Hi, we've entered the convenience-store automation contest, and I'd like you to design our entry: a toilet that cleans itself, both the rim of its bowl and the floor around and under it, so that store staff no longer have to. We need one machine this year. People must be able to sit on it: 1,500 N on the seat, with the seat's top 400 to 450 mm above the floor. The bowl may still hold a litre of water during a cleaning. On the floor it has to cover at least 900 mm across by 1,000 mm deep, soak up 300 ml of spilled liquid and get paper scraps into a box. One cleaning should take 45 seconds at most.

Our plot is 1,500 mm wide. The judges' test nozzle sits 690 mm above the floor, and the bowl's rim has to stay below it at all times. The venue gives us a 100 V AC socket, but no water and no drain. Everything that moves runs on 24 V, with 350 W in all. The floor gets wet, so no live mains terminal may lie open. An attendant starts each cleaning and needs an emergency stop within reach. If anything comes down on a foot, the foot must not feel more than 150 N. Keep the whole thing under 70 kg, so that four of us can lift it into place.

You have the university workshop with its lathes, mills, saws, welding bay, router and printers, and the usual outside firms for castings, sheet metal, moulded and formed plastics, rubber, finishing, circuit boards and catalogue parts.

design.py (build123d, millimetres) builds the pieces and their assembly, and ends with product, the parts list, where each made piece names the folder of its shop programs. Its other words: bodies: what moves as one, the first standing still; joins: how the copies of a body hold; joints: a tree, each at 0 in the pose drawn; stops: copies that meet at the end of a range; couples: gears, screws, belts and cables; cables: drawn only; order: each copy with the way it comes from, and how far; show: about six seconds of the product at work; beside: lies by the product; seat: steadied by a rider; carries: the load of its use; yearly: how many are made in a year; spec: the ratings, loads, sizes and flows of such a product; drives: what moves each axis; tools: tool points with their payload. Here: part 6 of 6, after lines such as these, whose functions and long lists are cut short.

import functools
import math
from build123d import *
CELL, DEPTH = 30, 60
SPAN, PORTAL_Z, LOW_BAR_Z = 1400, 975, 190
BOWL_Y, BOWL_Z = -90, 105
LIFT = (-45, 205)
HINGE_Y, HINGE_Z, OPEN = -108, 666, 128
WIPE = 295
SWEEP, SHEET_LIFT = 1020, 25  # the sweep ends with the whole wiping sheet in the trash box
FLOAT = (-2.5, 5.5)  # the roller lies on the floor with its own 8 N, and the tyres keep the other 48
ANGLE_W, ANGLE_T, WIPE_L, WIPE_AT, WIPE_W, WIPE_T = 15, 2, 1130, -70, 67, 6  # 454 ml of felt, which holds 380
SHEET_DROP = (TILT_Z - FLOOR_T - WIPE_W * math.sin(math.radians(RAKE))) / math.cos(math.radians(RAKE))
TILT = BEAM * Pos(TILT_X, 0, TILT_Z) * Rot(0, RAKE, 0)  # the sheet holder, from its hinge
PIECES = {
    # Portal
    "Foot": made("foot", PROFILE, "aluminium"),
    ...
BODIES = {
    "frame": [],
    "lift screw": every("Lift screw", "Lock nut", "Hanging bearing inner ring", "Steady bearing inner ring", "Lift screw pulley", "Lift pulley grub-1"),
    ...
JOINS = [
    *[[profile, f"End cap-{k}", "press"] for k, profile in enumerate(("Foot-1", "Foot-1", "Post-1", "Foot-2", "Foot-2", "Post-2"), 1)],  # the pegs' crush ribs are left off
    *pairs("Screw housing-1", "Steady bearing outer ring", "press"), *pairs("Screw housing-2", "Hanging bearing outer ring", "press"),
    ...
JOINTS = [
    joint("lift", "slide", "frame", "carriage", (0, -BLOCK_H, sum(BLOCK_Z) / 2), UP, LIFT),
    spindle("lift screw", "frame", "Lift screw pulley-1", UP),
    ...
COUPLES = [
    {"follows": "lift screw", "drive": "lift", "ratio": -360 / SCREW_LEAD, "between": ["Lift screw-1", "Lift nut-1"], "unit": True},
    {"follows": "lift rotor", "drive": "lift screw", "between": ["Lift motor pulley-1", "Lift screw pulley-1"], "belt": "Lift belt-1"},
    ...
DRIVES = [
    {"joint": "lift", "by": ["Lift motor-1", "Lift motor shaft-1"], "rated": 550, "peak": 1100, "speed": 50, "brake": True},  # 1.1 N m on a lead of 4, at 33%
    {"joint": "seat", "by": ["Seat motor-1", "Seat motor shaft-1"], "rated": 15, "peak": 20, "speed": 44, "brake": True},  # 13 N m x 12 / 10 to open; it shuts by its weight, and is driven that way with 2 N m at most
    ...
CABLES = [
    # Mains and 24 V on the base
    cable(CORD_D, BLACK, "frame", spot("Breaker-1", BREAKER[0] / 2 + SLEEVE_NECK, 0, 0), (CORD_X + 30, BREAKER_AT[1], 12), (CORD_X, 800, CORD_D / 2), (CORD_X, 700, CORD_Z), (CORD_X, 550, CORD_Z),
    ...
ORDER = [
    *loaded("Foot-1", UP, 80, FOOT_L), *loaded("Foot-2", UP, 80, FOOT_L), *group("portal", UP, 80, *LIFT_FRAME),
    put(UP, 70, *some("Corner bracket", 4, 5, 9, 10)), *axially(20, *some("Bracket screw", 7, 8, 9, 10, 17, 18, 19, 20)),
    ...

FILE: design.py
product = {
    "name": "Restroom cleaning robot with lifting bowl",
    "yearly": 1,
    "pieces": PIECES,
    "bodies": BODIES,
    "joins": JOINS,
    "joints": JOINTS,
    "couples": COUPLES,
    "stops": [{"joint": name, "at": end, "between": list(pair)} for name, end, *pair in (
        ("lift", LIFT[0], "Rail block-1", "Lift buffer-1"), ("lift", LIFT[1], "Rail block-2", "Lift buffer-2"),
        ("wipe", 0, "Slider bush-2", "Rod bumper-2"), ("wipe", WIPE, "Slider bush-1", "Rod bumper-1"),
        ("roller float", FLOAT[0], "Roller carrier-1", "Beam rail-1"), ("roller float", FLOAT[1], "Roller carrier-1", "Beam rail-2"),
        ("sweep", 0, "Guide shoe-1", "Sweep buffer-1"), ("sweep", SWEEP, "Guide shoe-1", "Sweep buffer-2"))],
    "drives": DRIVES,
    "tools": [{"on": "Basin-1", "at": [0, BOWL_Y - 195, BOWL_Z + 60], "payload_kg": 1},  # the litre of water that the bowl may carry
              {"on": "Wiping sheet-1", "at": list((TILT * Pos(WIPE_W / 2, 0, -SHEET_DROP)).position), "payload_kg": 0.3}],  # the test's 300 ml, soaked up
    "carries": [{"on": ["Seat cover-1"], "newtons": 1500}],
    "cables": CABLES,
    "order": ORDER,
    "beside": ["Electrics base-1"],
    "show": [
        {"move": {"wipe": WIPE}, "seconds": 0.5},
        {"move": {"wipe": 0}, "seconds": 0.4},
        {"move": {"lift": LIFT[1], "seat": OPEN}, "seconds": 1.5},
        {"move": {"sweep": SWEEP, "roller": -360, "wipe": WIPE}, "seconds": 1.8},
        {"move": {"sheet lift": SHEET_LIFT}, "seconds": 0.3},
        {"move": {"sweep": 0, "wipe": 0}, "seconds": 1.3},
        {"move": {"lift": LIFT[0], "seat": 0, "sheet lift": 0}, "seconds": 1.3},
    ],
    "spec": {
        "grams": 55000,
        "size": [SPAN + 2 * CELL, None, None],
        "volts": 24, "watts": 350,
    },
}
